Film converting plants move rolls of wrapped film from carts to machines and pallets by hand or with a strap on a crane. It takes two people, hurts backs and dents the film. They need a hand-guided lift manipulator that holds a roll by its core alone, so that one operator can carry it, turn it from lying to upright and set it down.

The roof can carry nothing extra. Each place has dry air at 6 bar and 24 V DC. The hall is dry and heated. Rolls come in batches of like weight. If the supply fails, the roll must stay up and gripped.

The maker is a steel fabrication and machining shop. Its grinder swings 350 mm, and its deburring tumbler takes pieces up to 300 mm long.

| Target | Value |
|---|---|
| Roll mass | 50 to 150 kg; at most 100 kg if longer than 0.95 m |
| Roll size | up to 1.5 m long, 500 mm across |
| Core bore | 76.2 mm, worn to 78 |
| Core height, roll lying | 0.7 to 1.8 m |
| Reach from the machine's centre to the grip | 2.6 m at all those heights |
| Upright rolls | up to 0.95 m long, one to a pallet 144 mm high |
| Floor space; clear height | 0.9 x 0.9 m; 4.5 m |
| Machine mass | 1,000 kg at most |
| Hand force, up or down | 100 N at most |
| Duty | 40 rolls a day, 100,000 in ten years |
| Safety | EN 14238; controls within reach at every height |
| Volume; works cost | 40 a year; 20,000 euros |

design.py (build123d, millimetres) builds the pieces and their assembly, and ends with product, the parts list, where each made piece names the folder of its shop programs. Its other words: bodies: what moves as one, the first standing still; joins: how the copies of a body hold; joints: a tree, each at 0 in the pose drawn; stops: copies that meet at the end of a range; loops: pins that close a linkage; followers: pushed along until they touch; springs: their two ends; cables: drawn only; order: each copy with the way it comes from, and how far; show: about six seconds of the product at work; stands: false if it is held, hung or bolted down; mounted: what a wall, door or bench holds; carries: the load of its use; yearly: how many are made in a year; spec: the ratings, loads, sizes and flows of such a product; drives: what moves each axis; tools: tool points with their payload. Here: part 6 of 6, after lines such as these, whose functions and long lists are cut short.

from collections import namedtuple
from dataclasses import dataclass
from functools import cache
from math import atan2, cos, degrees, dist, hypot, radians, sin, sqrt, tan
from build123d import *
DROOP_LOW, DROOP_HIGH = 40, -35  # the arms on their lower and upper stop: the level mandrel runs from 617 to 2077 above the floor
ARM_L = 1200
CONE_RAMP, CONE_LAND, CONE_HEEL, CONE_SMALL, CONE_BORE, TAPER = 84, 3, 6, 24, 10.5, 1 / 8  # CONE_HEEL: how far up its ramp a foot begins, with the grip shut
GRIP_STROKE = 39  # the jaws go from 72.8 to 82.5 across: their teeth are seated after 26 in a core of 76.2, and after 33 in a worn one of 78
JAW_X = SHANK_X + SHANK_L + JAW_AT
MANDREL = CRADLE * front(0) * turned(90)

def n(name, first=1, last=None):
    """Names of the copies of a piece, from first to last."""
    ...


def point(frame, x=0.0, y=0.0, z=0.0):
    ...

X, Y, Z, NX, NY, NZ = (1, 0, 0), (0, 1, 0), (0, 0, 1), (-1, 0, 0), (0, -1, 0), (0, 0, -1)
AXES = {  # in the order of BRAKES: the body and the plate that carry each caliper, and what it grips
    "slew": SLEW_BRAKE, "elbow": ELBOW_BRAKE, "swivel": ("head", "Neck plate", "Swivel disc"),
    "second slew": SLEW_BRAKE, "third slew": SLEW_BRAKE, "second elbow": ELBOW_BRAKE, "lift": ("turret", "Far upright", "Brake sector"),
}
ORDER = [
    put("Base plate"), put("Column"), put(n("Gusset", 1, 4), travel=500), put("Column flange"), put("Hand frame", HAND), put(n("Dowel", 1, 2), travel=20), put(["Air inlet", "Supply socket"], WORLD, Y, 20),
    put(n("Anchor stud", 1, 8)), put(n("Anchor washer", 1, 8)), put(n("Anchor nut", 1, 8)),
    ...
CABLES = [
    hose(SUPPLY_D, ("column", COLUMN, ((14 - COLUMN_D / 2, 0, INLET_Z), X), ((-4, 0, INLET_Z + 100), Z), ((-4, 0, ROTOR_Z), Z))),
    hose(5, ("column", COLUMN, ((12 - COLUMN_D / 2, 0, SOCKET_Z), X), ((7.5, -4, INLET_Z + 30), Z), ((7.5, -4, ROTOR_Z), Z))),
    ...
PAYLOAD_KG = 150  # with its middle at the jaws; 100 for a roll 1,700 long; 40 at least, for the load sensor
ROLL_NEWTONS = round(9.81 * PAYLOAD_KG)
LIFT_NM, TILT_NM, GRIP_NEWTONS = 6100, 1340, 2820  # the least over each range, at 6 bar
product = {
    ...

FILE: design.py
    "drives": [  # peak: at 7 bar. Slew, elbow and swivel are pushed by hand.
        {"joint": "lift", "by": ["Lift cylinder caps-1", "Lift cylinder rod-1"], "rated": LIFT_NM, "peak": 7100, "speed": 24, "brake": True},  # the lock valve on the cylinder holds the load, and the jaws open only once that is vented; the caliper steadies it
        {"joint": "tilt", "by": ["Tilt cylinder-1", "Tilt rod-1"], "rated": TILT_NM, "peak": 1570, "speed": 18},
        {"joint": "grip", "by": ["Grip cylinder-1", "Grip rod-1"], "rated": GRIP_NEWTONS, "peak": 3290, "speed": 25},
        *[{"joint": f"{axis} brake", "by": [f"Brake cylinder-{k}", f"Brake rod-{k}"], "rated": 1350, "peak": 1350, "speed": 10} for k, axis in enumerate(AXES, 1)],
    ],
    "tools": [{"on": "Jaw body-1", "at": point(MANDREL, z=JAW_X), "payload_kg": PAYLOAD_KG}],
    "cables": CABLES,
    "order": ORDER,
    "show": [
        {"move": {"grip": GRIP_STROKE}, "seconds": 0.6},
        {"move": {"lift": 58, "elbow": 50}, "seconds": 1.8},
        {"move": {"slew": 50, "swivel": -70, "tilt": 90}, "seconds": 2},
        {"move": {"lift": 27}, "seconds": 1},
        {"move": {"grip": 0}, "seconds": 0.5},
        {"move": {"lift": 63}, "seconds": 1},
    ],
    "stands": False,
    "mounted": ["Base plate-1", *n("Anchor stud", 1, 8)],
    "carries": [{"on": ["Jaw body-1"], "newtons": ROLL_NEWTONS}],
    "spec": {
        "grams": 760000,
        "volts": 24,
        "loads": [{"on": "Jaw body-1", "newtons": ROLL_NEWTONS, "way": NZ, "at": point(MANDREL, z=JAW_X)}],
        "work": [
            {"drive": "lift", "by": "fluid", "out": "lift", "travel": DROOP_LOW - DROOP_HIGH, "newtons": ROLL_NEWTONS * ARM_L, "rated": 1000 * LIFT_NM},
            {"drive": "tilt", "by": "fluid", "out": "tilt", "travel": 90, "newtons": ROLL_NEWTONS * JAW_X, "rated": 1000 * TILT_NM},
            {"drive": "grip", "by": "fluid", "out": "jaw 1", "travel": GRIP_STROKE * TAPER, "newtons": 3000, "rated": GRIP_NEWTONS},
        ],
    },
}
